**Product**

An automatic potentiometric titrator with a 16-place sample carousel. It doses up to four titrants.

**Who needs it and why**

Teaching, water and food laboratories buy it from our catalogue. Their technicians titrate beaker by beaker; they want to load a batch and walk away.

**Targets**

- Beakers take a 60 mL sample plus 20 mL of added liquid, with the probes in.
- Payload: 2 kg on the carousel, 1 kg on the probe head.
- Each titrant: 10 mL from one fill, in steps of 1 µL or finer, refilled within 25 s.
- From one beaker to the next, probes down to probes down: 10 s.
- A blocked dosing line stops the run and voids the result.

**Handling and safety**

- Any beaker lifts out by hand, and the carousel comes off without tools.
- A 20 N press on the carousel's rim must not tip it.
- The moving head pushes on a hand with at most 100 N.
- No free-standing unit falls over when tilted 10°.
- Dosing parts that touch liquid can be changed from the front.

**Size and surroundings**

- Bench space: 1.25 m wide, 750 mm deep, 650 mm high, tubes included.
- At most 25 kg with empty bottles.
- Indoors, 15 to 30 °C, with splashes and fumes of acids, alkalis and solvents.

**Must fit**

- pH electrode to DIN 19263, 12 mm shaft, 120 mm long, BNC plug.
- Reference electrode of 6 mm, temperature probe of 3 mm.
- 500 mL bottles with GL32 necks; tubing of 3 mm outside diameter.
- 24 V, 4 A adapter with a 5.5 x 2.1 mm plug; computer link over RS-485.

**Business**

- 100 sets a year, mid-priced. Cost matters, but a wrong result costs the customer more.
- We are a small instrument maker with a machining and sheet-metal shop. The budget allows one small mould at most, and fitters have no alignment rigs.

**Design reasoning**

**What the batch asks for**

Three loads set the structure: 2 kg of beakers, 1 kg on the head, and a 20 N finger on the carousel's rim. The fourth is inside the dosing: a blocked line turns motor torque into pressure, so I must choose where that stops.

**One ring of beakers**

Two rings would make a smaller carousel, but the head would then need a swing axis. One ring needs only a turn and a lift. I put sixteen 48 mm holes on a 360 mm circle in a 420 mm plate. That leaves 22 mm between holes, and room inside for a number ring and a 136 mm grip opening.

A beaker 70 mm high and 47.6 mm across at the rim holds about 104 mL. Sample, additions and roughly 10 mL of immersed probes come to 90 mL. The beaker is the one piece worth a mould, in PP. The two rack plates are 6 mm ABS, routed, with turned aluminium spacers between them.

Beakers and rack have an inertia near 0.10 kg m². Reaching 20°/s in 0.1 s takes 0.10 x 3.5 = 0.35 N m. A 0.4 N m stepper driving directly has almost nothing left for friction, so a 20:80 belt raises it to 1.6 N m. I rate the axis at 1.0 N m. A slotted disc gives the sixteen stations.

The finger acts 207 mm from the axis, so it makes 4.1 N m. On a hub face 160 mm across, a loose, empty rack of about 1.6 kg would resist tipping with 16 N x 80 mm = 1.3 N m, against 20 N x 127 mm = 2.5 N m, so it would tip. The face is therefore 260 mm across, which makes 16 N x 130 mm = 2.1 N m against 20 N x 77 mm = 1.5 N m. A hand knob clamps the rack as well. The two 6004 bearings, 30 mm between centres, see about 140 N each from the finger.

**Lifting the head, and keeping it up**

A belt lift is fast, but 10 N on a 10 mm pulley radius puts 100 mN m on an unpowered motor, and the glass electrode drops. On a screw of 4 mm lead the same load gives 10 x 4 / (2π) = 6.4 mN m, or 9 with about 4 N of moving parts. Whether friction and the motor's detent hold that has to be tested. The drive is rated at 40 N for the 10 N load.

The stroke is 92 mm down and 58 mm up from the indexing height. At that height the probe ends are 37 mm above the rims. A beaker must rise 45 mm to leave its hole, so the one under the head would hit the probes. The upward travel clears it.

The carriage runs on a 12 mm rail, on a 44 x 10 mm aluminium spine. The head's 10 N acts 113 mm ahead of the spine's middle, which bends it about 0.3 mm with the carriage at its highest. A steel tongue leaves the tower through a slot in its right wall, away from the beakers, and carries an 8 x 25 mm aluminium arm.

Fitters have no alignment rigs, so dowels set the arm: one in a round hole, one in a slot. At full depth the electrode has 2.7 mm to the beaker's wall. The beaker can shift 0.7 mm in its hole, and I estimate 0.4 mm of play at the probe ends.

The head is milled PP. The tips plug in on O-rings; the two electrodes and the temperature probe rest in bores. A plain 3 mm probe has no shoulder, so a rubber sleeve holds it at its depth. The stirrer is a rod with a 14 mm propeller at 2,600 rpm. With a power number of 5 it needs about 0.8 mN m, and its motor gives 4.

**Ten millilitres in small steps**

A peristaltic pump is cheap, but its tube wears and its volume drifts. I choose glass burettes with pistons. A 10 mm bore would need a 127 mm stroke and a much taller case. A 20 mm bore would raise the force at 5.7 bar to 178 N. With a 15 mm bore, 60 mm of stroke gives 10.6 mL. On a screw of 1 mm lead a half step is 0.0025 mm, or 0.44 µL.

I expect dosing to take 25 to 50 N. At 0.6 A the motor gives 0.2 N m, which is 1,257 N through an ideal screw and about 170 N at a poor 13.5% efficiency. Each module's current is set so that it stalls at 100 N. Over 177 mm² that is 5.7 bar, with about 2.4 MPa of hoop stress in the glass. The valve's 10 bar is reached at 177 N. From a stall at 160 N, a screw that gains a ninth in efficiency would get there. From 100 N it takes three quarters, and it has to be tested that no screw gains so much as it wears in.

The driver can't sense a stall at titrating speed, so a pole ring on the motor counts 64 a turn. A lag of two counts, 5.5 µL, stops the run.

A bought PTFE rotary valve joins each barrel to its tip or its bottle. Check valves would leak small volumes at each reversal. A stepper rated at 0.3 N m turns it through a cross pin in its stem, which plugs into a slot in the coupling. A Hall switch confirms its position before the piston moves. The dosing path is glass, fluoropolymer and perfluoro rubber.

**Four equal modules**

Burette and valve sit in front of a 6 mm bulkhead, with drives and electronics behind. The bulkhead carries the dosing forces; the folded case covers, and carries the circuit board and the rear feet. At 104 mm pitch the modules stand in a row to the right of the carousel. Two of the bottles go behind them, which saves width.

Feet under the case alone would leave the front of a module with only about 10° before tipping. A foot plate carries the front feet forward, under the cover.

**Making a hundred**

At 100 sets, sheet pieces are laser-cut and bent, and blocks and turned pieces come from bar. The tower's cap, with ears, bosses and a bearing sleeve in one piece, is sintered nylon. Dowel holes and their slots are cut in one set-up. Steel covers are powder coated, and screws are stainless against fumes.

**Wires, tubes, splashes**

One four-core cable carries 24 V and RS-485 from the base through the modules. Bus, stirrer and probe connectors don't mate with one another. Two clips, on the tower's back and on the tongue, grip the lines that rise behind the tower, with slack for the whole stroke between them. The other tubes span freely.

The deck overhangs the skirt by 1.5 mm, and the hub's rim overlaps the bearing housing's collar, which is bedded in silicone, so spills run off outside.

**Assembly and service**

Each screw drive is built as a unit. The lift goes together on its spine, and the spine onto the floor. Tower shell and skirt follow, then the deck with the complete rack drive, the hub, the tongue, the tower's front, the hatch, the cap, the arm and the head. Modules are built on their bulkheads.

The changer's electronics come out below on a hatch. For a burette, one screw frees the cover. Two more let the barrel's bracket drop 12 mm, and the glass leaves its head after 8. A set screw in the slide frees the piston rod. With the glass lowered, two screws free the valve, which draws out forward.

**Check against the brief**

- Beaker volume: met, about 90 of 104 mL.
- Payloads, 2 kg and 1 kg: met. The drives are rated at 1.0 N m for 0.35 and at 40 N for 14; the ABS plate sees under 1 MPa, the tongue about 10.
- Dose: met, 10.6 mL in 0.44 µL steps. Accuracy is to be tested by weighing water.
- Refill: met, 60 mm at 3 mm/s is 20 s, and two quarter turns of the valve add 2 s.
- Next beaker: 2 x 92 / 25 + 22.5 / 20 = 8.5 s at full speed. The ramps are to be tested. With a dip in the water beaker between, it is at least 17 s; the buyer must be asked whether the 10 s include that.
- Blocked line: the encoder stops the run, and the controller is to void the result; to be tested with each module's current setting.
- Lifting out beakers, removing the carousel: met, with the head raised. That leaves 95 mm; a beaker needs 45, the carousel 25.
- Rim press: met, even if the knob is forgotten, with 2.1 N m against 1.5 N m. On its feet the changer, at some 10 kg, has about 7 N m against 2.
- Push on a hand: each lift's current is set against a force gauge under the head, to stall at 60 N. If the screw then gains half in efficiency, that makes 90 N; from 80 N it would be 120 N. Screw friction varies, so to be tested.
- Tilt: about 20° for the changer, 16° for a module, sideways, and 12° for the empty white bottle with its drying tube, from estimated centres of mass; to be tested.
- Dosing parts from the front: met for glass, piston, barrel head and valve. The first two dosing tubes miss it, as the clips on tower and tongue that grip them are both screwed on from behind; these clips must move within reach. A set screw on the valve's stem would sit behind the bulkhead, and the case would have to come off first; the plug-in pin needs none. Play of 0.05 mm at the pin's ends, 6 mm from the axis, turns the valve by half a degree and shifts its 1.5 mm bore by 0.05 mm. How the play grows with wear has to be tested. The pin also enters its slot half a turn wrong, which shuts the burette off. The piston then draws a vacuum with only 18 N, which the encoder can't notice, so the first filling after a change of valve must be watched: if the glass stays empty, the stem has to be turned round. This stays open until pin and slot fit one way only.
- Space: met, about 1.09 m wide, 560 mm high with the head up, and 580 mm deep. With the head down the loops behind the tower bulge further, for which 170 mm is left.
- Mass: budget 21.3 kg. It holds even 2 kg over; to be weighed.
- Chemicals: the dosing path is chosen for them. Outside it the target is missed for strong solvents, which attack the ABS rack and its PETG grip and the stirrer's PVC housing; such splashes must be wiped off at once. The rack with its grip and the stirrer housing must be PP, which glue hardly holds; the rack's stiffness and all their glued joints have to be worked out again. Acids and alkalis attack the bare aluminium of hub, knob, rack spacers and arm, which misses the target too: these need a coating that bears both. Solvents would attack acrylic too, so the tower front is painted aluminium and the windows are 3 mm toughened glass. Acid fumes can reach the lift's rail through the tower's slot, so it is stainless; rusting is to be tested.
- Temperature: seals to be tested at 15 °C.
- Probes, bottles, tubing and plugs: met, with bores of 12.2, 6.2 and 3.2 mm and a plain 3 mm temperature probe.
- Computer link: met, RS-485 by a lead at the last module.
- Supply: 90 W budget from a 96 W adapter; peak to be measured.
- Tooling: met, one mould.
- Cost: not costed; to be worked out before release.

Some trade-offs remain. Probes are rinsed by dipping, so a water beaker takes up a place. There is no separate emergency button; the rocker switch on the front cuts every drive. Free tubes are simple, but can be snagged. A pull could topple a bottle of acid, so the bottles need holders and the tubes clips on the modules. That safety is missed: the pull that they must bear, the holders' anchor and the tubes' paths have to be worked out.

The model that follows has neither the PP parts nor these holders and clips, nor the coating, the one-way pin and the moved clips of tower and tongue. All of them hold up its release.

design.py (build123d, millimetres) builds the pieces and their assembly, and ends with product, the parts list, where each made piece names the folder of its shop programs. Its other words: bodies: what moves as one, the first standing still; joins: how the copies of a body hold; joints: a tree, each at 0 in the pose drawn; stops: copies that meet at the end of a range; couples: gears, screws, belts and cables; cables: drawn only; order: each copy with the way it comes from, and how far; show: about six seconds of the product at work; carries: the load of its use; yearly: how many are made in a year; spec: the ratings, loads, sizes and flows of such a product; drives: what moves each axis; tools: tool points with their payload. Part 1 of 4:

FILE: design.py
"""Four-channel potentiometric titrator with a 16-place carousel, a lift tower and four piston burettes."""

import math

from build123d import *


UP, DOWN, LEFT, RIGHT, FRONT, BACK = (0, 0, 1), (0, 0, -1), (-1, 0, 0), (1, 0, 0), (0, -1, 0), (0, 1, 0)
STAND, HANG = (Align.CENTER, Align.CENTER, Align.MIN), (Align.CENTER, Align.CENTER, Align.MAX)
PITCH = {3: 0.5, 4: 0.7, 5: 0.8, 6: 1, 8: 1.25}
CLEAR = {3: 3.4, 4: 4.5, 5: 5.5}
SINK = {3: 6.72, 4: 8.96}  # ISO 10642 heads
SHEET, BEND_R, CORNER_GAP, RELIEF_EDGE = 1.5, 1.5, 0.5, 5  # no edge of a corner relief is longer
EDGE = 0.3  # lead-in on turned pieces and seats, and the break of cut edges that a hand meets
DOWEL_FIT = 0.02  # a dowel's holes are reamed so much smaller where it is pressed in, and so much larger where it slips
DOWEL_FLOAT = 0.2  # the second dowel of a pair slips into a slot, which takes up so much of their distance each way
RING_LEAD_IN = 20  # ISO 3601-2

# Rack
PLACES, RACK_D, CUP_CIRCLE_R, CUP_HOLE_D, PLATE_T = 16, 420, 180, 48, 6
UPPER_Z, LOWER_Z = 206, 161  # undersides of the plates
RING_OD, RING_ID, RING_T = 254, 200, 0.5
GRIP_D, GRIP_SPAN, GRIP_W, GRIP_RISE, GRIP_TURN = 136, 133, 28, 9, 22.5
GRIP_LAP = 15  # tongue under the plate
SPACERS, SPACER_R, SPACER_D, SPACER_TURN = 8, 113, 10, 33.75
SPACER_L = UPPER_Z - LOWER_Z - PLATE_T
CUP_TOP_D, CUP_FOOT_D, CUP_H, CUP_WALL = 47.6, 45, 70, 1.2
CUP_PLACES = range(1, 7)
RACK_MAGNET_R, RACK_MAGNET = 100, (10, 4)  # lies over its sensor only when the rack is seated and at home

# Base
FOOT_H, FLOOR_T, DECK_Z, DECK_T = 10, 6, 146, 4
FLOOR_TOP, DECK_TOP = FOOT_H + FLOOR_T, DECK_Z + DECK_T
BASE_R, BASE_Y = 125, -28
KNEE_Y, TAPER = 90, 34  # the sides close in on the tower
POST, POST_YS, POST_RUN, POST_HOLE = 12, (-18, 75), 145, 20
POST_L = DECK_Z - FLOOR_TOP
FEET = [(-90, -80), (90, -80), (-100, 55), (100, 55), (0, 262)]
PANEL_Z, JACK_RUN, BUS_RUN, STIR_RUN = 70, 62, 88, 116  # along the right taper
SWITCH_Z, DRIP_EDGE = 50, 1.5  # the switch faces the operator, and the deck sheds spills clear of the skirt
CHANGER_BOARD = (130, 90)  # stands on the hatch and comes out with it
BOARD_T, BOARD_INSET = 1.6, 5
HATCH, HATCH_Y, HATCH_LAP = (134, 124), -42, 10  # opening in the floor for belt, fork, plugs and board

# Stepper motors: NEMA 17 face
MOTOR, MOTOR_L, MOTOR_HOLES, MOTOR_PILOT, SHAFT_D, SHAFT_L, SHAFT_FLAT = 42, 40, 31, 22, 5, 20, 2

# Rack drive
HOUSING_Z, HOUSING_D, HOUSING_PCD, COLLAR_D = 100, 64, 53, 44
MAIN_BEARING = (20, 42, 12)  # 6004
SLEEVE_L, LOCKNUT_H = 18, 9
SEAT_TOP = HOUSING_Z + 2 * MAIN_BEARING[2] + SLEEVE_L
SPINDLE_Z, SPINDLE_TOP, SPINDLE_FLAT, SPINDLE_THREAD = 66, 158, 5.5, (91, 101)
HUB_D, HUB_BOSS, HUB_PCD, HUB_SEAT, HUB_SEAT_D, HUB_DOWEL = 160, 40, 22, 165, 7.5, (4, 12)
HUB_FACE = (260, 4)  # so wide that even a loose, empty rack stays down under a finger on its rim
BOSS_TOP, BOSS_NOSE = 177, (32, 11)  # the cone that centres the rack: its tip's diameter and its length
PIN_R, PIN_D, PIN_SHANK, PIN_H, PIN_NOSE = 60, 8, 5, 12, (2.5, 8)  # a rack left perched on the pin holds the knob off its stud
DRIVE_PLATE_T, BELT_SPAN, BELT_Z, BELT_W = 4, 77.5, 80, 7
DRIVE_PLATE_Z = HOUSING_Z - DRIVE_PLATE_T
BIG_TEETH, SMALL_TEETH, BELT_PITCH = 80, 20, 2
DISC_R, DISC_T, DISC_DOWEL, DISC_THREAD, FORK_X, FORK_EARS = 38, 1, (2.5, 6), 8, 47, 9.5
FORK_DROP = DRIVE_PLATE_Z - SPINDLE_Z

# The knob under the grip clamps the rack to the hub
KNOB_D, KNOB_TOP, STUD_THREAD = 50, 186, 12.5

# Tower
TOWER_W, TOWER_FRONT, TOWER_BACK, TOWER_TOP, FRONT_T = 60, 225, 300, 427, 4
NECK_Y = TOWER_FRONT + FRONT_T
TAPER_RUN = (NECK_Y - KNEE_Y) / math.cos(math.radians(TAPER))
CAP_T, CROWN_H, EAR_L, EAR_H, TAB_W = 3, 9, 21, 14, 20
SHELL_TOP = TOWER_TOP - CAP_T
SPINE_W, SPINE_T, SPINE_TOP, SPINE_BOLT_X = 44, 10, 407, 12
SPINE_Y = TOWER_BACK - SHEET - SPINE_T
SHELL_SCREWS = [(x, z) for z in (60, 300) for x in (-14, 14)]
SPINE_DOWEL, SPINE_DOWEL_X = (3, 12), 18.5
TIE_L, TIE_W, TIE_H, TIE_SCREW_X = TOWER_W - 2 * SHEET - 0.2, 10, 12, 14  # braces the tower against the deck
TIE_Y, TIE_Z = NECK_Y + 0.5 + TIE_W / 2, DECK_Z - TIE_H / 2
EYE_Z = 188  # cup sensor

# Screw drive of lift and pistons, measured from the motor's face
SCREW_OFF, BLOCK_H, BLOCK_SCREWS, KEEPER_T = 27, 49, (10, 28), 2
SCREW_BEARING = (6, 19, 6)  # 626
THRUST_Z = BLOCK_H - 2 * SCREW_BEARING[2]
COUPLING_Z, COUPLING_L, SET_SCREWS, THRUST_THREAD = 8.5, 20, (13.5, 23.5), 8
NUT_PCD, NUT_FLANGE, NUT_HOLE, SLIDE_H, MAGNET_SEAT = 16, 5, 10.2, 30, 4.1
ENCODER_RING, ENCODER_Z, ENCODER_HEAD = (20, 3, 8), 6.5, (10.5, 35)  # on the pistons' drives: a pole ring on the motor's shaft, and its read head in the block

# Lift
LIFT_RANGE, LIFT_LEAD = (-92, 58), 4
LIFT_Y, LIFT_MOTOR_Z, CARRIAGE_Z = SPINE_Y - SCREW_OFF, 152, 322
RAIL_Z, RAIL_L, RAIL_PITCH, CARRIAGE_H, CARRIAGE_HOLES, CARRIAGE_THREAD = 204, 200, 25, 13, 20, 3.5  # MGN12H
RAIL_HOLES = [RAIL_Z + (k + 0.5) * RAIL_PITCH for k in range(RAIL_L // RAIL_PITCH)]
NUT_BLOCK_W, NUT_BLOCK_D, TONGUE_T, RISER_W, TOP_BLOCK_H, BUFFER_H, BUFFER_X = 40, 26, 6, 16, 12, 12, -16
NUT_BLOCK_BACK = SPINE_Y - CARRIAGE_H
TONGUE_Y = NUT_BLOCK_BACK - NUT_BLOCK_D - TONGUE_T
CARRIAGE_W, DATUM_H = 27, 2.5  # a shoulder of the nut block lies against the carriage's datum side
TONGUE_DOWEL, TONGUE_DOWEL_DEPTH = (3, 16), 6  # they stand proud, to be drawn with pliers
LIFT_MAGNET_X, LIFT_HALL_X, HALL_HOLE, HALL_H = -16.5, -18, 5, 11
LIFT_HALLS = [CARRIAGE_Z + end for end in LIFT_RANGE]
TOP_BEARING_Z, FLOAT = SPINE_TOP + 2.5, 0.5
CAP_SCREWS = [(-14, 251), (14, 251)]

# Rubber-lined P-clips grip the lines to the head, one on the tongue and one on the tower's back
CLIP_W, CLIP_T, CLIP_REACH = 9, 1.5, 10
ARM_CLIP_D, ARM_CLIP_Z, TOWER_CLIP_D, TOWER_CLIP_X, TOWER_CLIP_Z = 8, 356, 6, 10, 130

# Arm and head; places in the head are from its centre
ARM_X, ARM_W, ARM_Z, ARM_H, ARM_TIP = 36, 8, 367, 25, 157
ARM_MID = ARM_X + ARM_W / 2
ARM_SCREWS, ARM_DOWELS = ((ARM_Z + inset, ARM_Z + ARM_H - inset) for inset in (8.5, 3))
ARM_DOWEL = (2.5, 10)  # two of them square the arm on the tongue
HEAD_Z, HEAD_T, HEAD_R, HEAD_FLAT, LEDGE_FROM, HEAD_SCREWS = 354, 19, 36, 25, -12, (-4, 16)
HEAD_TOP = HEAD_Z + HEAD_T
STIRRER_AT, ELECTRODE_AT, REFERENCE_AT, THERMOMETER_AT = (6.5, 5.5), (-12.5, 4), (4, -11.5), (16.5, -5)
TIPS_AT = [(-1, 17.2), (-7.8, 15.2), (-12.8, -10.3), (-5.5, -16)]  # one for each burette
PORT_D, PORT_PLUG_D, PORT_RING, PORT_RING_Z = 5.1, 5, (3.5, 1), HEAD_TOP - 4  # the tips plug in on O-rings, and are drawn straight up
THERMOMETER_D, THERMOMETER_L, THERMOMETER_SLEEVE = 3, 100, (5.5, 10)  # a plain probe, held at its depth by a rubber sleeve
GRIP_BODY_D, TIP_TOP, THERMOMETER_TOP = 6, 403, 385
PROBE_END, ELECTRODE_TOP, REFERENCE_CAP, STIRRER_TOP = 274, 432, (408, 440), 460
ELECTRODE_SHAFT, TIP_END = 120, PROBE_END + 2  # DIN 19263 electrode, 12 x 120
ELECTRODE_SEAT = TIP_END + ELECTRODE_SHAFT
FILLER_D, FILLER_Z, FILLER_TURN = 8, 401, -125  # the stopper of the electrode's filling hole
CAPILLARY, CAPILLARY_L = 0.3, 12
STIRRER_D, STIRRER_LEAD_Z, STIRRER_LEAD_TURN = 20, 449, -15
STIRRER_MOTOR_Z, STIRRER_RING, PROPELLER_D, PROPELLER_H, PROPELLER_THREAD = 411, 360, 14, 14, 8
ROD_END = PROBE_END + PROPELLER_H - PROPELLER_THREAD
STIRRER_SHAFT_D, STIRRER_SHAFT_L, ROD_STUB_D, STIRRER_COUPLING, STIRRER_SET_SCREWS = 2.5, 10, 3, (12, 391.5, 409.5), (395, 406)
STIRRER_BUSH_D, STIRRER_BUSH_Z, STIRRER_BUSH_L = 9, HEAD_Z + 2, 30  # the rod's only bearing; a flexible coupling joins the rod to the motor

# Dosing module: x from its middle, y from its front
MODULE_COUNT, MODULE_PITCH, MODULE_X, MODULE_Y = 4, 104, 268, -2
MODULE_W, MODULE_D, MODULE_Z, MODULE_TOP, COVER_D, SEAM = 103.4, 152, 6, 286, 34, 0.5
WINDOW_W, WINDOW_Z, WINDOW_TOP, PANE_T, PANE_LAP = 44, 50, 251, 3, 5
COVER_TAB_W, COVER_TAB_END, CASE_SCREW_X = 16, 44, 25
FOOT_PLATE_T, FOOT_PLATE_YS, MODULE_FOOT_X, MODULE_FOOT_YS = 3, (2, 48), 42, (9, 140.5)  # the front feet stand under the cover
COVER_PIN, COVER_PIN_X = (3, 6), 30  # the cover drops over two pins, and one screw on top holds it
BULKHEAD_Y, BULKHEAD_T, BULKHEAD_W = 36, 6, 99
BULKHEAD_BACK, BULKHEAD_MID = BULKHEAD_Y + BULKHEAD_T, BULKHEAD_Y + BULKHEAD_T / 2
CASE_PLAY, LUG_W = 2, 12  # the case's top clears the bulkhead, whose lug alone rises to the cover's tab
CASE_POST, CASE_POST_X, CASE_POST_Z, CASE_POST_L = 8, 42, 275, MODULE_D - SHEET - BULKHEAD_BACK  # the case slides on until its back meets two posts
STROKE, PISTON_LEAD, PISTON_MOTOR_Z, SLIDE_TOP = 60, 1, 182, 117
PISTON_SCREW_Y = BULKHEAD_BACK + SCREW_OFF
SLIDE_W, NOSE_W, NOSE_H, ROD_X, ROD_Y, ROD_L = 64, 16, 10, 22, 51, 100
ROD_BLOCK, ROD_BLOCK_SCREW_X = (56, 15, 10), 13  # the countersinks keep clear of the slot for the slide's nose
SLIDE_LOW = SLIDE_TOP - SLIDE_H - STROKE
ROD_BLOCK_ZS = (SLIDE_LOW - ROD_BLOCK[2] / 2, SLIDE_TOP + ROD_BLOCK[2] / 2)
PISTON_HALL, SLIDE_MAGNET = (37, 102), (49, 102)
BURETTE_Y, BORE, BARREL_D, BARREL_Z, BARREL_L = 19, 15, 19, 137, 87  # 10 mL
BRACKET_Z, BRACKET_H, BRACKET_SCREW_X, BRACKET_EAR = 129, 12, 18, 9  # unscrewed, it drops 12, and the glass leaves its head after 8
PISTON_Z, CROWN_Z, CROWN_T, CORE_Z, CORE_THREAD, PISTON_THREAD = 199, 215, 2, 198, 12, 8.5  # a PTFE cup, screwed onto a steel core
LIP_D, LIP_W, SKIRT_D, CHAMBER_D, CHAMBER_L = BORE + 0.06, 1.2, 14.8, 13.8, 5  # its one lip stands on a wall of 0.5
LIP_RING, LIP_GROOVE_W = (9.5, 2.5), 3.4  # a dry O-ring, squeezed 20%, would spread the free lip by 0.13: about twice what it shrinks in a cool room
CORE_NOSE_D, CORE_TAPER, MOUTH_TAPER = CHAMBER_D - 1.6 * LIP_RING[1], 2, 1.5  # the ring is folded in through the cup's mouth; the core's nose spreads it, and ends in a recess of the crown
CORE_TIP_D, MOUTH_D = (d + 2 * run * math.tan(math.radians(RING_LEAD_IN)) for d, run in ((CORE_NOSE_D, -CORE_TAPER), (CORE_THREAD, MOUTH_TAPER)))
CORE_TOP = CROWN_Z - CROWN_T
CHAMBER_TOP = CORE_TOP - CORE_TAPER
CHAMBER_Z, LIP_Z = CHAMBER_TOP - CHAMBER_L, CHAMBER_TOP - LIP_GROOVE_W / 2
VALVE_Z, VALVE_W, VALVE_H, PORT_X, VALVE_SCREW, PORT_DEPTH = 244, 48, 32, 17, (19, -8), 8
VALVE_TOP, VALVE_BOTTOM = VALVE_Z + VALVE_H / 2, VALVE_Z - VALVE_H / 2
VALVE_FRAME_T, VALVE_SEAT_Y, VALVE_PILOT, VALVE_DOG = 3, 16, 25, (10, 3, 5)
MOUNT_D, MOUNT_L, VALVE_MAGNET_Z, VALVE_SENSOR = 36, 30, 18.5, (10.2, 35)
MOUNT_DOWEL, MOUNT_DOWEL_R = (2.5, 6), (MOUNT_D + VALVE_PILOT) / 4  # clocks the mount, and with it the valve's Hall switch, to 0.1 degree
VALVE_MOTOR_Y = BULKHEAD_BACK + MOUNT_L
STEM_PIN, STEM_PIN_Z = (2, 12), 26.5  # it plugs into a slot in the coupling, so that the valve draws out forward
DOSING_BOARD, DOSING_BOARD_Z, STANDOFF_L = (86, 146), 143, 8
BUS_IN, PROBE_IN, BUS_OUT, BNC_IN = (-30, 232), (0, 232), (30, 232), (-30, 263)  # rear sockets
BUS_THREAD, PROBE_THREAD, STIR_THREAD = 12, 16, 8  # no plug fits a socket of another kind

# Wire sockets on the boards, from each board's middle
CHANGER_SOCKETS = {"supply": (57, 24), "bus": (57, 4), "stirrer": (57, -16), "rack seat": (-42, 38), "lift": (-22, 38), "lift top": (2, 38), "lift bottom": (19, 38), "cup": (36, 38), "rack": (-42, -38), "index": (20, -38)}
DOSING_SOCKETS = {"bus in": (36, 53), "probe": (0, 66), "bus out": (36, 34), "electrode": (-33, 52), "piston": (-20, -66), "valve": (4, -66), "piston home": (36, -51), "valve home": (36, -36), "encoder": (-36, -14)}

# Bottles
BOTTLE_D, BOTTLE_SHOULDER, BOTTLE_H, BOTTLE_CAP_H = 70, 135, 170, 20
BOTTLE_AT, WHITE_BOTTLE_AT = (732, -16), (780, 38)
REAR_BOTTLES = [(365, 240), (455, 240)]  # for the first two modules, behind the second and third
CAP_TOP, VENT_D, VENT_Y, DRYING_TUBE = BOTTLE_H + 5, 4, 11, (12, 75)  # a drying tube stands in the white bottle's vent

# O-rings of 1.5 cord are squeezed to 1.2 in bores of 15: the stirrer's in the head, and each barrel head's in its glass
CORD, SQUEEZED, GROOVE_W, PLUG_D = 1.5, 1.2, 2.2, 14.9
BARREL_RING_Z = CROWN_Z + 3.8

# The barrel head's flange lands on the valve. Its stub ends 0.2 short of the floor of the M10x1 flat-bottom port, and the O-ring in its tip is squeezed 20%, 12 to 28 with the scatter of both
STUB_D, STUB_TOP, STUB_RING, STUB_RECESS_D = 10, VALVE_BOTTOM + PORT_DEPTH - 0.2, (2.5, 2), 6.7
STUB_RING_SEAT = VALVE_BOTTOM + PORT_DEPTH - 0.8 * STUB_RING[1]


def grooved(seals, end):
    """The diameters of a plug, with a groove at each seal."""
    return [step for z in seals for step in ((PLUG_D, z - GROOVE_W / 2), (BORE - 2 * SQUEEZED, z + GROOVE_W / 2))] + [(PLUG_D, end)]


# Turned pieces: the z where they start, then (diameter, z where it ends) outside and inside
SPINDLE = (SPINDLE_Z, [(12, SPINDLE_THREAD[0]), (20, SPINDLE_THREAD[1]), (18.4, 103), (20.01, SEAT_TOP), (26, 144), (34, SPINDLE_TOP)], [])
HOUSING = (HOUSING_Z, [(HOUSING_D, DECK_Z), (COLLAR_D, 154)], [(MAIN_BEARING[1], SEAT_TOP), (36, 154)])
HUB = (151.5, [(HUB_D, LOWER_Z - HUB_FACE[1]), (HUB_FACE[0], LOWER_Z), (HUB_BOSS, BOSS_TOP)], [(47, 155), (34.05, SPINDLE_TOP)])
KNOB = (LOWER_Z + PLATE_T, [(KNOB_D, KNOB_TOP)], [(HUB_BOSS + 1, BOSS_TOP + 1)])
INNER_SLEEVE = (0, [(25, SLEEVE_L)], [(20.2, SLEEVE_L)])
OUTER_SLEEVE = (0, [(41.8, SLEEVE_L)], [(37, SLEEVE_L)])
RACK_SPACER = (0, [(SPACER_D, SPACER_L)], [])
VALVE_COUPLING = (9, [(18, 29)], [(SHAFT_D + 0.02, 29)])
VALVE_MOUNT = (0, [(MOUNT_D, MOUNT_L), (VALVE_PILOT - 0.04, MOUNT_L + 2.5)], [(MOTOR_PILOT + 0.05, MOUNT_L + 2.5)])  # NEMA 17 pilot
BARREL_HEAD = (CROWN_Z + 1, grooved([BARREL_RING_Z], BARREL_Z + BARREL_L + 0.2) + [(BARREL_D, VALVE_BOTTOM), (STUB_D - 1.4, VALVE_BOTTOM + 2), (STUB_D, STUB_TOP)], [(1.5, STUB_RING_SEAT), (STUB_RECESS_D, STUB_TOP)])
PISTON = (PISTON_Z, [(SKIRT_D, LIP_Z - LIP_W / 2), (LIP_D, LIP_Z + LIP_W / 2), (SKIRT_D, CROWN_Z)], [(CORE_THREAD, CHAMBER_Z), (CHAMBER_D, CHAMBER_TOP), (CORE_NOSE_D + 0.2, CORE_TOP)])
PISTON_CORE = (CORE_Z, [(CORE_THREAD, LIP_Z - LIP_GROOVE_W / 2), (CORE_NOSE_D, CORE_TOP)], [])
PISTON_ROD = (103, [(8, SLIDE_TOP - NOSE_H - 0.05), (5, SLIDE_TOP + 0.05), (8, CORE_Z), (3, CORE_Z + 1.5), (4, CORE_Z + PISTON_THREAD)], [])
STIRRER_HOUSING = (HEAD_Z, grooved([STIRRER_RING], HEAD_TOP) + [(STIRRER_D, STIRRER_TOP - 3)],
                   [(7, STIRRER_BUSH_Z), (STIRRER_BUSH_D, STIRRER_COUPLING[1] - 1.5), (STIRRER_COUPLING[0] + 2, STIRRER_MOTOR_Z), (16.05, STIRRER_TOP - 3)])
STIRRER_BUSH = (0, [(STIRRER_BUSH_D + 0.06, STIRRER_BUSH_L)], [(6.16, STIRRER_BUSH_L)])  # pressed in, its bore closes to 6.10
STIRRER_LID = (STIRRER_TOP - 7, [(16, STIRRER_TOP - 3), (STIRRER_D, STIRRER_TOP)], [])
STIRRER_ROD = (ROD_END, [(4, ROD_END + PROPELLER_THREAD - 1.5), (3, ROD_END + PROPELLER_THREAD), (6, STIRRER_COUPLING[1] - 0.5), (ROD_STUB_D, STIRRER_MOTOR_Z - STIRRER_SHAFT_L - 1)], [])
ELECTRODE_COLLAR = (HEAD_TOP, [(16, ELECTRODE_SEAT)], [(12.2, ELECTRODE_SEAT)])


def polar(r, angle):
    return r * math.cos(math.radians(angle)), r * math.sin(math.radians(angle))


def circle_of(r, count, first=0):
    return [polar(r, first + k * 360 / count) for k in range(count)]


def corners(w, h, x=0, y=0):
    return [(x + i * w / 2, y + j * h / 2) for j in (-1, 1) for i in (-1, 1)]


def level(points, z):
    return [(x, y, z) for x, y in points]


def upright(points, y):
    return [(x, y, z) for x, z in points]


def facing(way, point, x=None):
    """A place whose z axis points this way."""
    return Plane(origin=point, x_dir=x, z_dir=way).location


def taper_point(run, inset=0, side=1):
    """A point of the base's slanted side, so far from the knee and so far inside."""
    s, c = math.sin(math.radians(TAPER)), math.cos(math.radians(TAPER))
    return side * (BASE_R - run * s - inset * c), KNEE_Y + run * c - inset * s


def panel(run, inset=0):
    """The place of a socket in the base's right side."""
    return facing((*polar(1, TAPER), 0), (*taper_point(run, inset), PANEL_Z), (*polar(1, TAPER + 90), 0))


POSTS = [(side * (BASE_R - SHEET - POST / 2), y, 90 - 90 * side) for side in (-1, 1) for y in POST_YS]
POSTS += [(*taper_point(POST_RUN, SHEET + POST / 2, side), 90 - (90 - TAPER) * side) for side in (-1, 1)]
POST_POINTS = [(x, y) for x, y, _ in POSTS]
SKIRT_SCREWS = [Pos(x, y, z) * Rot(Z=turn) * facing(RIGHT, (POST / 2 + SHEET, 0, 0)) for x, y, turn in POSTS for z in (FLOOR_TOP + POST_HOLE, DECK_Z - POST_HOLE)]
HATCH_POINTS = corners(HATCH[0] + HATCH_LAP, HATCH[1] + HATCH_LAP, 0, HATCH_Y)
MOTOR_POINTS = corners(MOTOR_HOLES, MOTOR_HOLES)
HOUSING_POINTS = circle_of(HOUSING_PCD / 2, 4, 45)
HUB_POINTS = circle_of(HUB_PCD / 2, 3, 90)
SPACER_POINTS = circle_of(SPACER_R, SPACERS, SPACER_TURN)
CUP_POINTS = circle_of(CUP_CIRCLE_R, PLACES)
DISC_POINTS = [polar(3.9, angle) for angle in (-70, 70)]  # the disc fits these dowels one way only
DISC_CLAMP_POINTS = circle_of(DISC_R / 2, 2)
HUB_DOWEL_AT, PIN_AT = (0, -HUB_PCD / 2), (0, -PIN_R)  # the dowel's slot in the boss points to the pin, and is the index mark
HUB_SLOT = [(0, 0, HUB_SEAT), (*HUB_DOWEL_AT, HUB_SEAT)]  # the spindle centres the hub, and the dowel only clocks it
FORK_POINTS = [(FORK_X, -FORK_EARS), (FORK_X, FORK_EARS)]
SPINE_POINTS = [(x, SPINE_Y + SPINE_T / 2) for x in (-SPINE_BOLT_X, SPINE_BOLT_X)]
SPINE_DOWELS = [(x, SPINE_Y + SPINE_T / 2) for x in (-SPINE_DOWEL_X, SPINE_DOWEL_X)]
TIE_POINTS = [(x, TIE_Y) for x in (-TIE_SCREW_X, TIE_SCREW_X)]
SWITCH = facing(FRONT, (0, BASE_Y - BASE_R, SWITCH_Z), UP)
CARRIAGE_POINTS = corners(CARRIAGE_HOLES, CARRIAGE_HOLES, 0, CARRIAGE_Z)
TONGUE_DOWELS = [(x, CARRIAGE_Z) for x in (-CARRIAGE_HOLES / 2, CARRIAGE_HOLES / 2)]
ARM_DOWEL_POINTS = [(ARM_MID, z) for z in reversed(ARM_DOWELS)]  # the tongue's slot is the lower one, away from its edge
NUT_POINTS = circle_of(NUT_PCD / 2, 2)
VALVE_POINTS = [(side * VALVE_SCREW[0], VALVE_Z + VALVE_SCREW[1]) for side in (-1, 1)]
MOUNT_POINTS = [(0, VALVE_Z), (0, VALVE_Z - MOUNT_DOWEL_R)]  # the valve mount's spigot and its dowel
BRACKET_POINTS = [(side * BRACKET_SCREW_X, BRACKET_Z + BRACKET_H / 2) for side in (-1, 1)]
ROD_BLOCK_POINTS = [(x, z) for z in ROD_BLOCK_ZS for x in (-ROD_BLOCK_SCREW_X, ROD_BLOCK_SCREW_X)]
FRONT_FEET, REAR_FEET = ([(x, y) for x in (-MODULE_FOOT_X, MODULE_FOOT_X)] for y in MODULE_FOOT_YS)
COVER_PINS = [(x, COVER_D / 2) for x in (-COVER_PIN_X, COVER_PIN_X)]
CASE_POINTS = [(-CASE_SCREW_X, BULKHEAD_MID), (CASE_SCREW_X, BULKHEAD_MID)]
CASE_POSTS = [(x, CASE_POST_Z) for x in (-CASE_POST_X, CASE_POST_X)]


def board_points(size, x=0, y=0):
    return corners(size[0] - 2 * BOARD_INSET, size[1] - 2 * BOARD_INSET, x, y)


# Features that many pieces share


def block(x0, x1, y0, y1, z0, z1, mode=Mode.ADD):
    with Locations(((x0 + x1) / 2, (y0 + y1) / 2, (z0 + z1) / 2)):
        Box(abs(x1 - x0), abs(y1 - y0), abs(z1 - z0), mode=mode)


def boss(d, z0, z1, x=0, y=0, mode=Mode.ADD):
    with Locations((x, y, z0)):
        Cylinder(d / 2, z1 - z0, align=STAND, mode=mode)


def holes(way, points, d, depth, sink=0):
    """Holes in a face that looks this way; sink is the diameter of a countersink or lead-in."""
    with Locations(*[facing(way, p) for p in points]):
        Cylinder(d / 2, depth, align=HANG, mode=Mode.SUBTRACT)
        if sink:
            Cone(d / 2, sink / 2, (sink - d) / 2, align=HANG, mode=Mode.SUBTRACT)


def pointed(way, points, d, depth):
    """Blind holes that end in the drill's point."""
    holes(way, points, d, depth)
    with Locations(*[facing(way, p) * Pos(0, 0, -depth) for p in points]):
        Cone(0, d / 2, 0.3 * d, align=HANG, mode=Mode.SUBTRACT)


def tapped(way, points, m, depth):
    """Blind threads, drilled three pitches deeper."""
    holes(way, points, m, depth)
    holes(way, points, m - PITCH[m], depth + 3 * PITCH[m])


def dowel_slot(way, pair, d, depth):
    """A dowel's slot at the second place of a pair, pointing at the first."""
    first, second = map(Vector, pair)
    with BuildSketch(Plane(second, second - first, way), mode=Mode.PRIVATE) as slot:
        SlotCenterToCenter(2 * DOWEL_FLOAT, d + DOWEL_FIT)
    extrude(slot.sketch, -depth, mode=Mode.SUBTRACT)


def dowel_seats(way, pair, d, depth):
    """Slip fits for two dowels: a round hole and a slot."""
    holes(way, pair[:1], d + DOWEL_FIT, depth)
    dowel_slot(way, pair, d, depth)


def break_edges(part, edge):
    """Breaks the outline, windows and vents of a piece of sheet on both faces. Its round holes and corner reliefs stay square."""
    skins = [f for f in part.faces() if 2 * f.area > SHEET * sum(e.length for e in f.edges())]
    rims = [e for f in skins for wire in f.wires() if len(wire.edges()) > 1 for e in wire.edges()]
    if edge:
        chamfer([e for e in rims if e.length > RELIEF_EDGE and sum(map(e.is_same, rims)) == 1], edge)


def stepped(start, steps, inside=False, closed=False):
    """The (radius, z) line of a row of diameters, its proud corners broken."""
    line, way = [], -1 if inside else 1
    for k, (d, end) in enumerate(steps):
        before = k == 0 or way * (d - steps[k - 1][0]) > 2.5 * EDGE
        after = not closed if k == len(steps) - 1 else way * (d - steps[k + 1][0]) > 2.5 * EDGE
        r = d / 2
        before, after = (b and (not inside or d > 12) for b in (before, after))
        line += [(r - way * EDGE, start), (r, start + EDGE)] if before else [(r, start)]
        line += [(r, end - EDGE), (r - way * EDGE, end)] if after else [(r, end)]
        start = end
    return line


def half_section(shape):
    """The sketch that a turned piece is revolved from."""
    start, outside, inside = shape
    top = outside[-1][1]
    blind = bool(inside) and inside[-1][1] < top
    hollow = stepped(start, inside, True, blind) if inside else [(0, start), (0, top)]
    hollow += [(0, inside[-1][1]), (0, top)] if blind else []
    with BuildSketch(Plane.XZ) as section:
        Polygon(*stepped(start, outside), *hollow[::-1], align=None)
    return section.sketch


def base_plan(inset, z):
    """The base seen from above, so far inside the skirt's outer face."""
    w, knee = BASE_R - inset, KNEE_Y - inset * math.tan(math.radians(TAPER / 2))
    with BuildSketch(Plane.XY.offset(z)) as plan:
        Polygon((-w, BASE_Y), (w, BASE_Y), (w, knee), taper_point(TAPER_RUN, inset), taper_point(TAPER_RUN, inset, -1), (-w, knee), align=None)
        fillet([v for v in plan.vertices() if abs(v.Y - knee) < 0.01], BEND_R + SHEET - inset)
        with Locations((0, BASE_Y)):
            Circle(w)
    return plan.sketch


def channel(plane, u0, u1, web, lip):
    """The section of a sheet with two flanges: from u0 to u1, its web's outer face at web, its edges at lip."""
    way = math.copysign(1, lip - web)
    with BuildSketch(plane) as section:
        for inset, mode in ((0, Mode.ADD), (SHEET, Mode.SUBTRACT)):
            with Locations(((u0 + u1) / 2, lip + way * 10)):
                RectangleRounded(u1 - u0 - 2 * inset, 2 * (abs(lip - web) + 10 - inset), BEND_R + SHEET - inset, mode=mode)
        with Locations(((u0 + u1) / 2, (web + lip) / 2)):
            Rectangle(u1 - u0 + 2, abs(lip - web), mode=Mode.INTERSECT)
    return section.sketch


def tray(web, lip, over=0, low=MODULE_Z):
    """A module's folded box, open toward the bulkhead: the sides overlap the top and the bottom. over: more width at the right, to be cut away."""
    left, right, r = -MODULE_W / 2, MODULE_W / 2 + over, BEND_R + SHEET
    root = web + math.copysign(r, lip - web)
    extrude(channel(Plane.XY.offset(low + r), left, right, web, lip), MODULE_TOP - low - 2 * r, dir=UP)
    extrude(channel(Plane((right - r, 0, 0), UP, LEFT), low, MODULE_TOP, web, lip), right - left - 2 * r, dir=LEFT)
    for x in (left, right - SHEET):
        block(x, x + SHEET, root, lip, low, MODULE_TOP)
    for z in (low, MODULE_TOP - SHEET):
        block(left + SHEET + CORNER_GAP, right - SHEET - CORNER_GAP, root, lip, z, z + SHEET)


# Rack


def make_upper_rack_plate():
    with BuildPart() as p:
        with BuildSketch():
            Circle(GRIP_D / 2)
            Rectangle(RACK_D, GRIP_SPAN, rotation=GRIP_TURN, mode=Mode.INTERSECT)
        opening = extrude(amount=PLATE_T, mode=Mode.PRIVATE)
        boss(RACK_D, 0, PLATE_T)
        add(opening, mode=Mode.SUBTRACT)
        holes(UP, level(CUP_POINTS, PLATE_T), CUP_HOLE_D, PLATE_T)
        holes(UP, level(SPACER_POINTS, PLATE_T), CLEAR[4], PLATE_T, SINK[4])  # under the number ring
    return p.part


def make_lower_rack_plate():
    with BuildPart() as p:
        boss(RACK_D, 0, PLATE_T)
        holes(DOWN, [(0, 0, 0)], HUB_BOSS + 0.2, PLATE_T, HUB_BOSS + 2)  # centres on the hub
        holes(DOWN, [(*PIN_AT, 0)], PIN_D + 0.2, PLATE_T, PIN_D + 1.8)  # drive pin
        holes(DOWN, [(0, RACK_MAGNET_R, 0)], RACK_MAGNET[0] + 0.1, RACK_MAGNET[1])
        holes(DOWN, level(SPACER_POINTS, 0), CLEAR[4], PLATE_T, SINK[4])
    return p.part


def make_rack_spacer():
    with BuildPart() as p:
        revolve(half_section(RACK_SPACER), Axis.Z)
        tapped(DOWN, [(0, 0, 0)], 4, 12)
        tapped(UP, [(0, 0, SPACER_L)], 4, 12)
    return p.part


def make_grip_bar():
    end, root = GRIP_SPAN / 2 - 0.2, GRIP_SPAN / 2 - 8
    with BuildPart() as p:
        with BuildSketch(Plane.YZ):
            with BuildLine():
                ThreePointArc((-end, PLATE_T), (0, PLATE_T + GRIP_RISE), (end, PLATE_T))
                ThreePointArc((-root, 0), (0, GRIP_RISE), (root, 0))
                for s in (-1, 1):
                    Polyline((s * end, PLATE_T), (s * end, 0), (s * (end + GRIP_LAP), 0), (s * (end + GRIP_LAP), -5), (s * (root + 3), -5), (s * root, 0))
            make_face()
        extrude(amount=GRIP_W / 2, both=True)
    return p.part


def make_number_ring():
    with BuildPart() as p:
        with BuildSketch():
            Circle(RING_OD / 2)
            Circle(RING_ID / 2, mode=Mode.SUBTRACT)
        extrude(amount=RING_T)
    return p.part


def cup_body(inset):
    """The cup's outside, or the room inside it."""
    flare = (CUP_TOP_D - CUP_FOOT_D) / 2 / CUP_H
    with BuildPart() as p:
        with BuildSketch(Plane.XZ) as section:
            Polygon((0, inset), (CUP_FOOT_D / 2 - inset + flare * inset, inset), (CUP_TOP_D / 2 - inset, CUP_H), (0, CUP_H), align=None)
            fillet(section.vertices().group_by(Axis.Y)[0].sort_by(Axis.X)[-1], 3 - inset)
        revolve(axis=Axis.Z)
    return p.part


def make_cup():
    with BuildPart() as p:
        add(cup_body(0))
        add(cup_body(CUP_WALL), mode=Mode.SUBTRACT)
    return p.part


# Base and rack drive


def make_floor():
    with BuildPart() as p:
        extrude(base_plan(SHEET + SEAM, FOOT_H), FLOOR_T)
        block(-TOWER_W / 2 + 0.5, TOWER_W / 2 - 0.5, TOWER_FRONT - 5, TOWER_BACK, FOOT_H, FLOOR_TOP)
        holes(DOWN, level(POST_POINTS, FOOT_H), CLEAR[4], FLOOR_T, SINK[4])
        holes(DOWN, level(SPINE_POINTS, FOOT_H), CLEAR[5], FLOOR_T)
        dowel_seats(DOWN, level(SPINE_DOWELS, FOOT_H), SPINE_DOWEL[0], FLOOR_T)
        with BuildSketch(Plane.XY.offset(FOOT_H)):
            with Locations((0, HATCH_Y)):
                RectangleRounded(*HATCH, 10)
        extrude(amount=FLOOR_T, mode=Mode.SUBTRACT)
        holes(DOWN, level(HATCH_POINTS, FOOT_H), 3, FLOOR_T)
    return p.part


def make_hatch():
    with BuildPart() as p:
        with BuildSketch(Plane.XY.offset(FOOT_H - SHEET)):
            with Locations((0, HATCH_Y)):
                RectangleRounded(HATCH[0] + 2 * HATCH_LAP, HATCH[1] + 2 * HATCH_LAP, 5)
        extrude(amount=SHEET)
        holes(UP, level(HATCH_POINTS, FOOT_H), 3.8, SHEET)
        holes(UP, level(board_points(CHANGER_BOARD, 0, HATCH_Y), FOOT_H), 4.2, SHEET)
    return p.part


def make_base_post():
    with BuildPart() as p:
        Box(POST, POST, POST_L, align=STAND)
        tapped(DOWN, [(0, 0, 0)], 4, 12)
        tapped(UP, [(0, 0, POST_L)], 4, 12)
        holes(RIGHT, [(POST / 2, 0, z) for z in (POST_HOLE, POST_L - POST_HOLE)], 3, POST)
    return p.part


def make_skirt():
    with BuildPart() as p:
        extrude(base_plan(0, FOOT_H), DECK_Z - FOOT_H)
        extrude(base_plan(SHEET, FOOT_H), DECK_Z - FOOT_H, mode=Mode.SUBTRACT)
        with BuildSketch(Plane.XY.offset(FOOT_H)):
            Polygon(*[taper_point(TAPER_RUN, inset, side) for inset, side in ((SHEET, -1), (SHEET, 1), (0, 1), (0, -1))], align=None)
        extrude(amount=DECK_Z, mode=Mode.SUBTRACT)
        with Locations(*SKIRT_SCREWS):
            Cylinder(1.9, 6, mode=Mode.SUBTRACT)
        with Locations(SWITCH):
            Box(19.2, 12.9, 6, mode=Mode.SUBTRACT)  # 19 x 13 rocker switch
        for run, d in ((JACK_RUN, 8.2), (BUS_RUN, BUS_THREAD + 0.2), (STIR_RUN, STIR_THREAD + 0.2)):  # supply jack and sockets
            with Locations(panel(run)):
                Cylinder(d / 2, 6, mode=Mode.SUBTRACT)
    return p.part


def make_deck(edge=EDGE):
    with BuildPart() as p:
        extrude(base_plan(-DRIP_EDGE, DECK_Z), DECK_T)
        block(-BASE_R, BASE_R, NECK_Y - 0.2, TOWER_BACK, DECK_Z, DECK_TOP, Mode.SUBTRACT)
        block(-24, 24, TOWER_FRONT, TIE_Y + TIE_W / 2, DECK_Z, DECK_TOP)
        block(-TAB_W / 2 - SEAM, TAB_W / 2 + SEAM, TOWER_FRONT - SEAM, NECK_Y + SEAM, DECK_Z, DECK_TOP, Mode.SUBTRACT)
        holes(UP, level(POST_POINTS + HOUSING_POINTS, DECK_TOP), CLEAR[4], DECK_T, SINK[4])
        holes(UP, [(0, 0, DECK_TOP)], COLLAR_D + 0.8, DECK_T)
        holes(UP, level(TIE_POINTS, DECK_TOP), CLEAR[3], DECK_T)
        if edge:
            chamfer([e for face in p.faces().filter_by(Axis.Z) for e in face.outer_wire().edges()], edge)
    return p.part


def make_tower_tie():
    with BuildPart() as p:
        block(-TIE_L / 2, TIE_L / 2, TIE_Y - TIE_W / 2, TIE_Y + TIE_W / 2, DECK_Z - TIE_H, DECK_Z)
        holes(UP, level(TIE_POINTS, DECK_Z), 3, TIE_H)
        for side in (-1, 1):
            tapped((side, 0, 0), [(side * TIE_L / 2, TIE_Y, TIE_Z)], 3, 7.5)
    return p.part


def make_spindle_housing():
    with BuildPart() as p:
        revolve(half_section(HOUSING), Axis.Z)
        tapped(UP, level(HOUSING_POINTS, DECK_Z), 4, 10)
        tapped(DOWN, level(HOUSING_POINTS, HOUSING_Z), 4, 10)
    return p.part


def make_spindle():
    with BuildPart() as p:
        revolve(half_section(SPINDLE), Axis.Z)
        block(-7, -SPINDLE_FLAT, -6, 6, SPINDLE_Z, BELT_Z, Mode.SUBTRACT)
        tapped(DOWN, [(0, 0, SPINDLE_Z)], 3, DISC_THREAD)
        holes(DOWN, level(DISC_POINTS, SPINDLE_Z), DISC_DOWEL[0] - DOWEL_FIT, DISC_DOWEL[1] - DISC_T + 0.5)
        tapped(UP, level(HUB_POINTS, SPINDLE_TOP), 4, 8.2)
        pointed(UP, [(*HUB_DOWEL_AT, SPINDLE_TOP)], HUB_DOWEL[0] - DOWEL_FIT, HUB_DOWEL[1] / 2 + 1)
    return p.part


def make_inner_sleeve():
    with BuildPart() as p:
        revolve(half_section(INNER_SLEEVE), Axis.Z)
    return p.part


def make_outer_sleeve():
    with BuildPart() as p:
        revolve(half_section(OUTER_SLEEVE), Axis.Z)
    return p.part


def make_hub():
    tip, length = BOSS_NOSE
    with BuildPart() as p:
        revolve(half_section(HUB), Axis.Z)
        with BuildSketch(Plane.XZ):
            Polygon((tip / 2, BOSS_TOP), (HUB_BOSS / 2, BOSS_TOP - length), (HUB_BOSS / 2, BOSS_TOP), align=None)
        revolve(axis=Axis.Z, mode=Mode.SUBTRACT)
        with BuildSketch(Plane.XY.offset(LOWER_Z)):  # a groove clears the rack's magnet and screw heads
            Circle(SPACER_R + 8)
            Circle(RACK_MAGNET_R - 8, mode=Mode.SUBTRACT)
        extrude(amount=-1, mode=Mode.SUBTRACT)
        holes(UP, level([*HUB_POINTS, HUB_DOWEL_AT], BOSS_TOP), HUB_SEAT_D, BOSS_TOP - HUB_SEAT)
        holes(UP, level(HUB_POINTS, HUB_SEAT), CLEAR[4], HUB_SEAT - SPINDLE_TOP)
        dowel_slot(UP, HUB_SLOT, HUB_DOWEL[0], HUB_SEAT - SPINDLE_TOP)
        tapped(UP, [(0, 0, BOSS_TOP)], 6, STUD_THREAD)
        holes(UP, [(*PIN_AT, LOWER_Z)], PIN_SHANK - DOWEL_FIT, LOWER_Z - HUB[0])
    return p.part


def make_rack_knob():
    with BuildPart() as p:
        revolve(half_section(KNOB), Axis.Z)  # its rim is knurled
        holes(UP, [(0, 0, KNOB_TOP)], 6, KNOB_TOP - BOSS_TOP)
    return p.part


def make_drive_plate():
    with BuildPart() as p:
        with BuildSketch(Plane.XY.offset(DRIVE_PLATE_Z)) as plan:
            Polygon((-34, 34), (-34, -34), (-25, -BELT_SPAN - 27), (25, -BELT_SPAN - 27), (34, -34), (FORK_X + 7, -16), (FORK_X + 7, 16), (34, 34), align=None)
            fillet(plan.vertices(), 6)
            Circle(37 / 2, mode=Mode.SUBTRACT)
            with Locations((0, -BELT_SPAN)):  # the motor slides to tension the belt
                SlotCenterToCenter(4, MOTOR_PILOT + 0.5, rotation=90, mode=Mode.SUBTRACT)
                with Locations(*MOTOR_POINTS):
                    SlotCenterToCenter(4, 3.5, rotation=90, mode=Mode.SUBTRACT)
        extrude(amount=DRIVE_PLATE_T)
        holes(UP, level(HOUSING_POINTS, HOUSING_Z), CLEAR[4], DRIVE_PLATE_T)
        holes(UP, level(FORK_POINTS, HOUSING_Z), 3, DRIVE_PLATE_T)
    return p.part


def make_index_disc():
    with BuildPart() as p:
        with BuildSketch():
            Circle(DISC_R)
            Circle(3.2 / 2, mode=Mode.SUBTRACT)
            with PolarLocations(DISC_R, PLACES):
                Rectangle(12, 1.2, mode=Mode.SUBTRACT)
            with Locations((DISC_R, 0)):
                Rectangle(12, 3, mode=Mode.SUBTRACT)  # home
        extrude(amount=DISC_T)
        dowel_seats(UP, level(DISC_POINTS, DISC_T), DISC_DOWEL[0], DISC_T)
        holes(UP, level(DISC_CLAMP_POINTS, DISC_T), CLEAR[5], DISC_T)  # two screws hold it on the mill
    return p.part


# Screw drive


def make_drive_block():
    with BuildPart() as p:
        block(-MOTOR / 2, MOTOR / 2, -MOTOR / 2, SCREW_OFF, 0, BLOCK_H)
        fillet(p.edges().filter_by(Axis.Z), 2)
        holes(DOWN, [(0, 0, 0)], MOTOR_PILOT + 0.2, THRUST_Z - 2, MOTOR_PILOT + 1)  # NEMA 17 pilot
        holes(UP, [(0, 0, BLOCK_H)], 16, BLOCK_H)
        holes(UP, [(0, 0, BLOCK_H)], SCREW_BEARING[1], BLOCK_H - THRUST_Z, SCREW_BEARING[1] + 2 * EDGE)
        holes(UP, level(MOTOR_POINTS, BLOCK_H), 4.2, BLOCK_H)
        tapped(BACK, [(0, SCREW_OFF, z) for z in BLOCK_SCREWS], 4, 11.5)
        holes(FRONT, [(0, -MOTOR / 2, z) for z in SET_SCREWS], 7, 12)  # for the coupling's key
        holes(LEFT, [(-MOTOR / 2, 0, ENCODER_Z)], 8, MOTOR / 2)  # M8 for the encoder's read head; the lift leaves it empty
    return p.part


def make_keeper():
    with BuildPart() as p:
        with BuildSketch():
            RectangleRounded(MOTOR, MOTOR, 2)
            Circle(15 / 2, mode=Mode.SUBTRACT)
            Rectangle(MOTOR, 9, align=(Align.MIN, Align.CENTER), mode=Mode.SUBTRACT)
        extrude(amount=KEEPER_T)
        holes(UP, level(MOTOR_POINTS, KEEPER_T), CLEAR[3], KEEPER_T)
    return p.part


# Tower


def make_spine():
    back = SPINE_Y + SPINE_T
    with BuildPart() as p:
        block(-SPINE_W / 2, SPINE_W / 2, SPINE_Y, back, FLOOR_TOP, SPINE_TOP)
        tapped(DOWN, level(SPINE_POINTS, FLOOR_TOP), 5, 16)
        pointed(DOWN, level(SPINE_DOWELS, FLOOR_TOP), SPINE_DOWEL[0] - DOWEL_FIT, SPINE_DOWEL[1] - FLOOR_T + 2)
        tapped(UP, level(SPINE_POINTS, SPINE_TOP), 4, 10)
        screws = [(0, z) for z in RAIL_HOLES] + SHELL_SCREWS + [(LIFT_HALL_X, z + HALL_HOLE) for z in LIFT_HALLS]
        holes(BACK, upright(screws, back), 3, SPINE_T)
        holes(BACK, [(TOWER_CLIP_X, back, TOWER_CLIP_Z)], 4, SPINE_T)
        for d, depth in ((CLEAR[4], SPINE_T), (8, 4.2)):
            holes(BACK, [(0, back, LIFT_MOTOR_Z + z) for z in BLOCK_SCREWS], d, depth)
    return p.part

def make_nut_block():
    top, back = CARRIAGE_Z + SLIDE_H / 2, NUT_BLOCK_BACK
    with BuildPart() as p:
        block(-NUT_BLOCK_W / 2, NUT_BLOCK_W / 2, back - NUT_BLOCK_D, back + DATUM_H, top - SLIDE_H, top)
        fillet(p.edges().filter_by(Axis.Z), 1)
        block(-NUT_BLOCK_W / 2, CARRIAGE_W / 2, back, back + DATUM_H, top - SLIDE_H, top, Mode.SUBTRACT)
        holes(DOWN, [(0, LIFT_Y, top - SLIDE_H)], NUT_HOLE, SLIDE_H, NUT_HOLE + 1)
        holes(UP, [(x, LIFT_Y + y, top) for y, x in NUT_POINTS], CLEAR[3], SLIDE_H)
        holes(BACK, upright(CARRIAGE_POINTS, back), CLEAR[3], NUT_BLOCK_D)
        holes(BACK, [(LIFT_MAGNET_X, back, CARRIAGE_Z)], MAGNET_SEAT, 2)
        pointed(FRONT, upright(TONGUE_DOWELS, back - NUT_BLOCK_D), TONGUE_DOWEL[0] - DOWEL_FIT, TONGUE_DOWEL_DEPTH + 1)
    return p.part


def make_top_block():
    top = SPINE_TOP + TOP_BLOCK_H
    with BuildPart() as p:
        block(-SPINE_W / 2, SPINE_W / 2, LIFT_Y - 16, SPINE_Y + SPINE_T, SPINE_TOP, top)
        fillet(p.edges().filter_by(Axis.Z), 2)
        holes(UP, [(0, LIFT_Y, top)], SCREW_BEARING[1], top - TOP_BEARING_Z + FLOAT, SCREW_BEARING[1] + 2 * EDGE)  # the bearing floats here
        holes(UP, [(0, LIFT_Y, top)], 16, TOP_BLOCK_H)
        holes(UP, level(CAP_SCREWS, top), 3, TOP_BLOCK_H)
        for d, depth in ((CLEAR[4], TOP_BLOCK_H), (7.5, 4.2)):
            holes(UP, level(SPINE_POINTS, top), d, depth)
    return p.part


def make_tower_shell(edge=EDGE):
    w = TOWER_W / 2
    low, high = (CARRIAGE_Z + end + way * (SLIDE_H / 2 + 4) for end, way in zip(LIFT_RANGE, (-1, 1)))
    with BuildPart() as p:
        extrude(channel(Plane.XY.offset(FLOOR_TOP), -w, w, TOWER_BACK, NECK_Y), SHELL_TOP - FLOOR_TOP)
        block(-w, w, NECK_Y, NECK_Y + EAR_L + SEAM, SHELL_TOP - EAR_H - SEAM, SHELL_TOP, Mode.SUBTRACT)
        with BuildSketch(Plane.YZ):  # the tongue's slot
            with Locations((TONGUE_Y + TONGUE_T / 2, (low + high) / 2)):
                SlotOverall(high - low, TONGUE_T + 2, rotation=90)
        extrude(amount=w, mode=Mode.SUBTRACT)
        holes(BACK, upright(SHELL_SCREWS, TOWER_BACK), CLEAR[3], SHEET)
        holes(BACK, [(TOWER_CLIP_X, TOWER_BACK, TOWER_CLIP_Z)], CLEAR[4], SHEET)
        holes(RIGHT, [(w, TIE_Y, TIE_Z)], 3.8, TOWER_W)
        break_edges(p.part, edge)
    return p.part


def make_tower_front(edge=EDGE):
    with BuildPart() as p:
        block(-TOWER_W / 2, TOWER_W / 2, TOWER_FRONT, NECK_Y, DECK_TOP, SHELL_TOP)
        if edge:
            chamfer(p.edges().filter_by(Axis.Z).group_by(Axis.Y)[0], edge)
        block(-TAB_W / 2, TAB_W / 2, TOWER_FRONT, NECK_Y, DECK_Z, SHELL_TOP + CAP_T)  # tabs into deck and cap
        holes(FRONT, [(0, TOWER_FRONT, EYE_Z)], 8.2, FRONT_T)
    return p.part


def make_tower_cap():
    w, top = TOWER_W / 2, TOWER_TOP + CROWN_H
    with BuildPart() as p:
        block(-w, w, TOWER_FRONT - 2, TOWER_BACK, SHELL_TOP, TOWER_TOP)
        fillet(p.edges().filter_by(Axis.Z), 3)
        with BuildSketch(Plane.XY.offset(TOWER_TOP)):
            with Locations((0, LIFT_Y - 6)):
                RectangleRounded(TOWER_W - 8, 50, 6)
        extrude(amount=CROWN_H)
        fillet(p.edges().group_by(Axis.Z)[-1], 2.5)
        block(-w + 7, w - 7, LIFT_Y - 28, LIFT_Y + 16, SHELL_TOP, top - 2.5, Mode.SUBTRACT)
        block(-TAB_W / 2 - SEAM, TAB_W / 2 + SEAM, TOWER_FRONT - SEAM, NECK_Y + SEAM, SHELL_TOP, TOWER_TOP, Mode.SUBTRACT)
        for side in (-1, 1):
            block(side * w, side * (w - 2), NECK_Y, NECK_Y + EAR_L, SHELL_TOP - EAR_H, SHELL_TOP)
        for x, y in CAP_SCREWS:
            boss(8, SPINE_TOP + TOP_BLOCK_H, top - 2, x, y)
        keep = TOP_BEARING_Z + SCREW_BEARING[2] + FLOAT  # a sleeve shuts the top bearing in
        boss(SCREW_BEARING[1] - 0.8, keep, top - 2, 0, LIFT_Y)
        boss(14.5, keep, top - 2.5, 0, LIFT_Y, Mode.SUBTRACT)
        holes(UP, level(CAP_SCREWS, top), 3.5, 20)
    return p.part


def make_tongue():
    low, high, inner, outer = CARRIAGE_Z - SLIDE_H / 2, CARRIAGE_Z + SLIDE_H / 2, ARM_MID - RISER_W / 2, ARM_MID + RISER_W / 2
    with BuildPart() as p:
        with BuildSketch(Plane.XZ.offset(-TONGUE_Y - TONGUE_T)) as plan:
            Polygon((-16, low), (outer, low), (outer, ARM_Z + ARM_H), (inner, ARM_Z + ARM_H), (inner, high), (-16, high), align=None)
            fillet(plan.vertices(), 2)
        extrude(amount=TONGUE_T)
        holes(FRONT, upright(CARRIAGE_POINTS, TONGUE_Y), CLEAR[3], TONGUE_T)
        holes(FRONT, [(ARM_MID, TONGUE_Y, z) for z in ARM_SCREWS], CLEAR[4], TONGUE_T)
        dowel_seats(FRONT, upright(TONGUE_DOWELS, TONGUE_Y), TONGUE_DOWEL[0], TONGUE_T)
        dowel_seats(FRONT, upright(ARM_DOWEL_POINTS, TONGUE_Y), ARM_DOWEL[0], TONGUE_T)
        holes(FRONT, [(ARM_MID, TONGUE_Y, ARM_CLIP_Z)], 4, TONGUE_T)
    return p.part


def make_arm():
    with BuildPart() as p:
        block(ARM_X, ARM_X + ARM_W, ARM_TIP, TONGUE_Y, ARM_Z, ARM_Z + ARM_H)
        fillet(p.edges().filter_by(Axis.X).group_by(Axis.Y)[0], 2)
        tapped(BACK, [(ARM_MID, TONGUE_Y, z) for z in ARM_SCREWS], 4, 10)
        pointed(BACK, [(ARM_MID, TONGUE_Y, z) for z in ARM_DOWELS], ARM_DOWEL[0] - DOWEL_FIT, ARM_DOWEL[1] / 2 + 1)
        tapped(DOWN, [(ARM_MID, CUP_CIRCLE_R + y, ARM_Z) for y in HEAD_SCREWS], 4, 12.5)
    return p.part


# Head


def make_head():
    touch = 2 * math.degrees(math.atan2(HEAD_FLAT, ARM_X))
    ledge = ARM_X + ARM_W + 1
    with BuildPart() as p:
        with BuildSketch(Plane.XY.offset(HEAD_Z)) as plan:
            with BuildLine():
                ThreePointArc(polar(HEAD_R, touch), (-HEAD_R, 0), polar(HEAD_R, -touch))
                Polyline(polar(HEAD_R, -touch), (ARM_X, -HEAD_FLAT), (ARM_X, LEDGE_FROM), (ledge, LEDGE_FROM), (ledge, HEAD_FLAT - 3), polar(HEAD_R, touch))
            make_face()
            fillet([v for v in plan.vertices() if v.X > ARM_X - 1], 4.2)
        extrude(amount=HEAD_T)
        block(ARM_X, ledge, -HEAD_R, HEAD_R, ARM_Z, HEAD_TOP, Mode.SUBTRACT)
        for at, d in ((STIRRER_AT, 15), (ELECTRODE_AT, 12.2), (REFERENCE_AT, 6.2), (THERMOMETER_AT, THERMOMETER_D + 0.2)):  # 12 mm electrode shaft
            holes(UP, [(*at, HEAD_TOP)], d, HEAD_T, d + 2 * EDGE)
        holes(UP, level(TIPS_AT, HEAD_TOP), PORT_D, HEAD_T, PORT_D + 2 * EDGE)
        for d, depth in ((CLEAR[4], ARM_Z - HEAD_Z), (7.5, 4.2)):
            holes(DOWN, [(ARM_MID, y, HEAD_Z) for y in HEAD_SCREWS], d, depth)
    return p.part


def make_electrode_collar():
    with BuildPart() as p:
        revolve(half_section(ELECTRODE_COLLAR), Axis.Z)
    return p.part


def make_stirrer_housing():
    with BuildPart() as p:
        revolve(half_section(STIRRER_HOUSING), Axis.Z)
        holes(RIGHT, [(STIRRER_D / 2, 0, STIRRER_LEAD_Z)], 6, 5)  # the lead's sleeve is potted in here
    return p.part


def make_stirrer_lid():
    with BuildPart() as p:
        revolve(half_section(STIRRER_LID), Axis.Z)
    return p.part


def make_stirrer_rod():
    with BuildPart() as p:
        revolve(half_section(STIRRER_ROD), Axis.Z)
    return p.part


def make_stirrer_bush():
    with BuildPart() as p:
        revolve(half_section(STIRRER_BUSH), Axis.Z)
    return p.part


def make_propeller():
    with BuildPart() as p:
        with BuildSketch() as plan:  # three straight paddles, which pass the head's bore
            Circle(4)
            with PolarLocations(PROPELLER_D / 4, 3):
                Rectangle(PROPELLER_D / 2, 2.4)
            fillet(plan.vertices().filter_by(lambda v: abs(math.hypot(v.X, v.Y) - 4) < 0.01), 1.6)
        extrude(amount=PROPELLER_H)
        tapped(UP, [(0, 0, PROPELLER_H)], 4, PROPELLER_THREAD + 1.1)  # blind, so the rod's bare end stays dry; the stirrer runs the way that tightens it
    return p.part
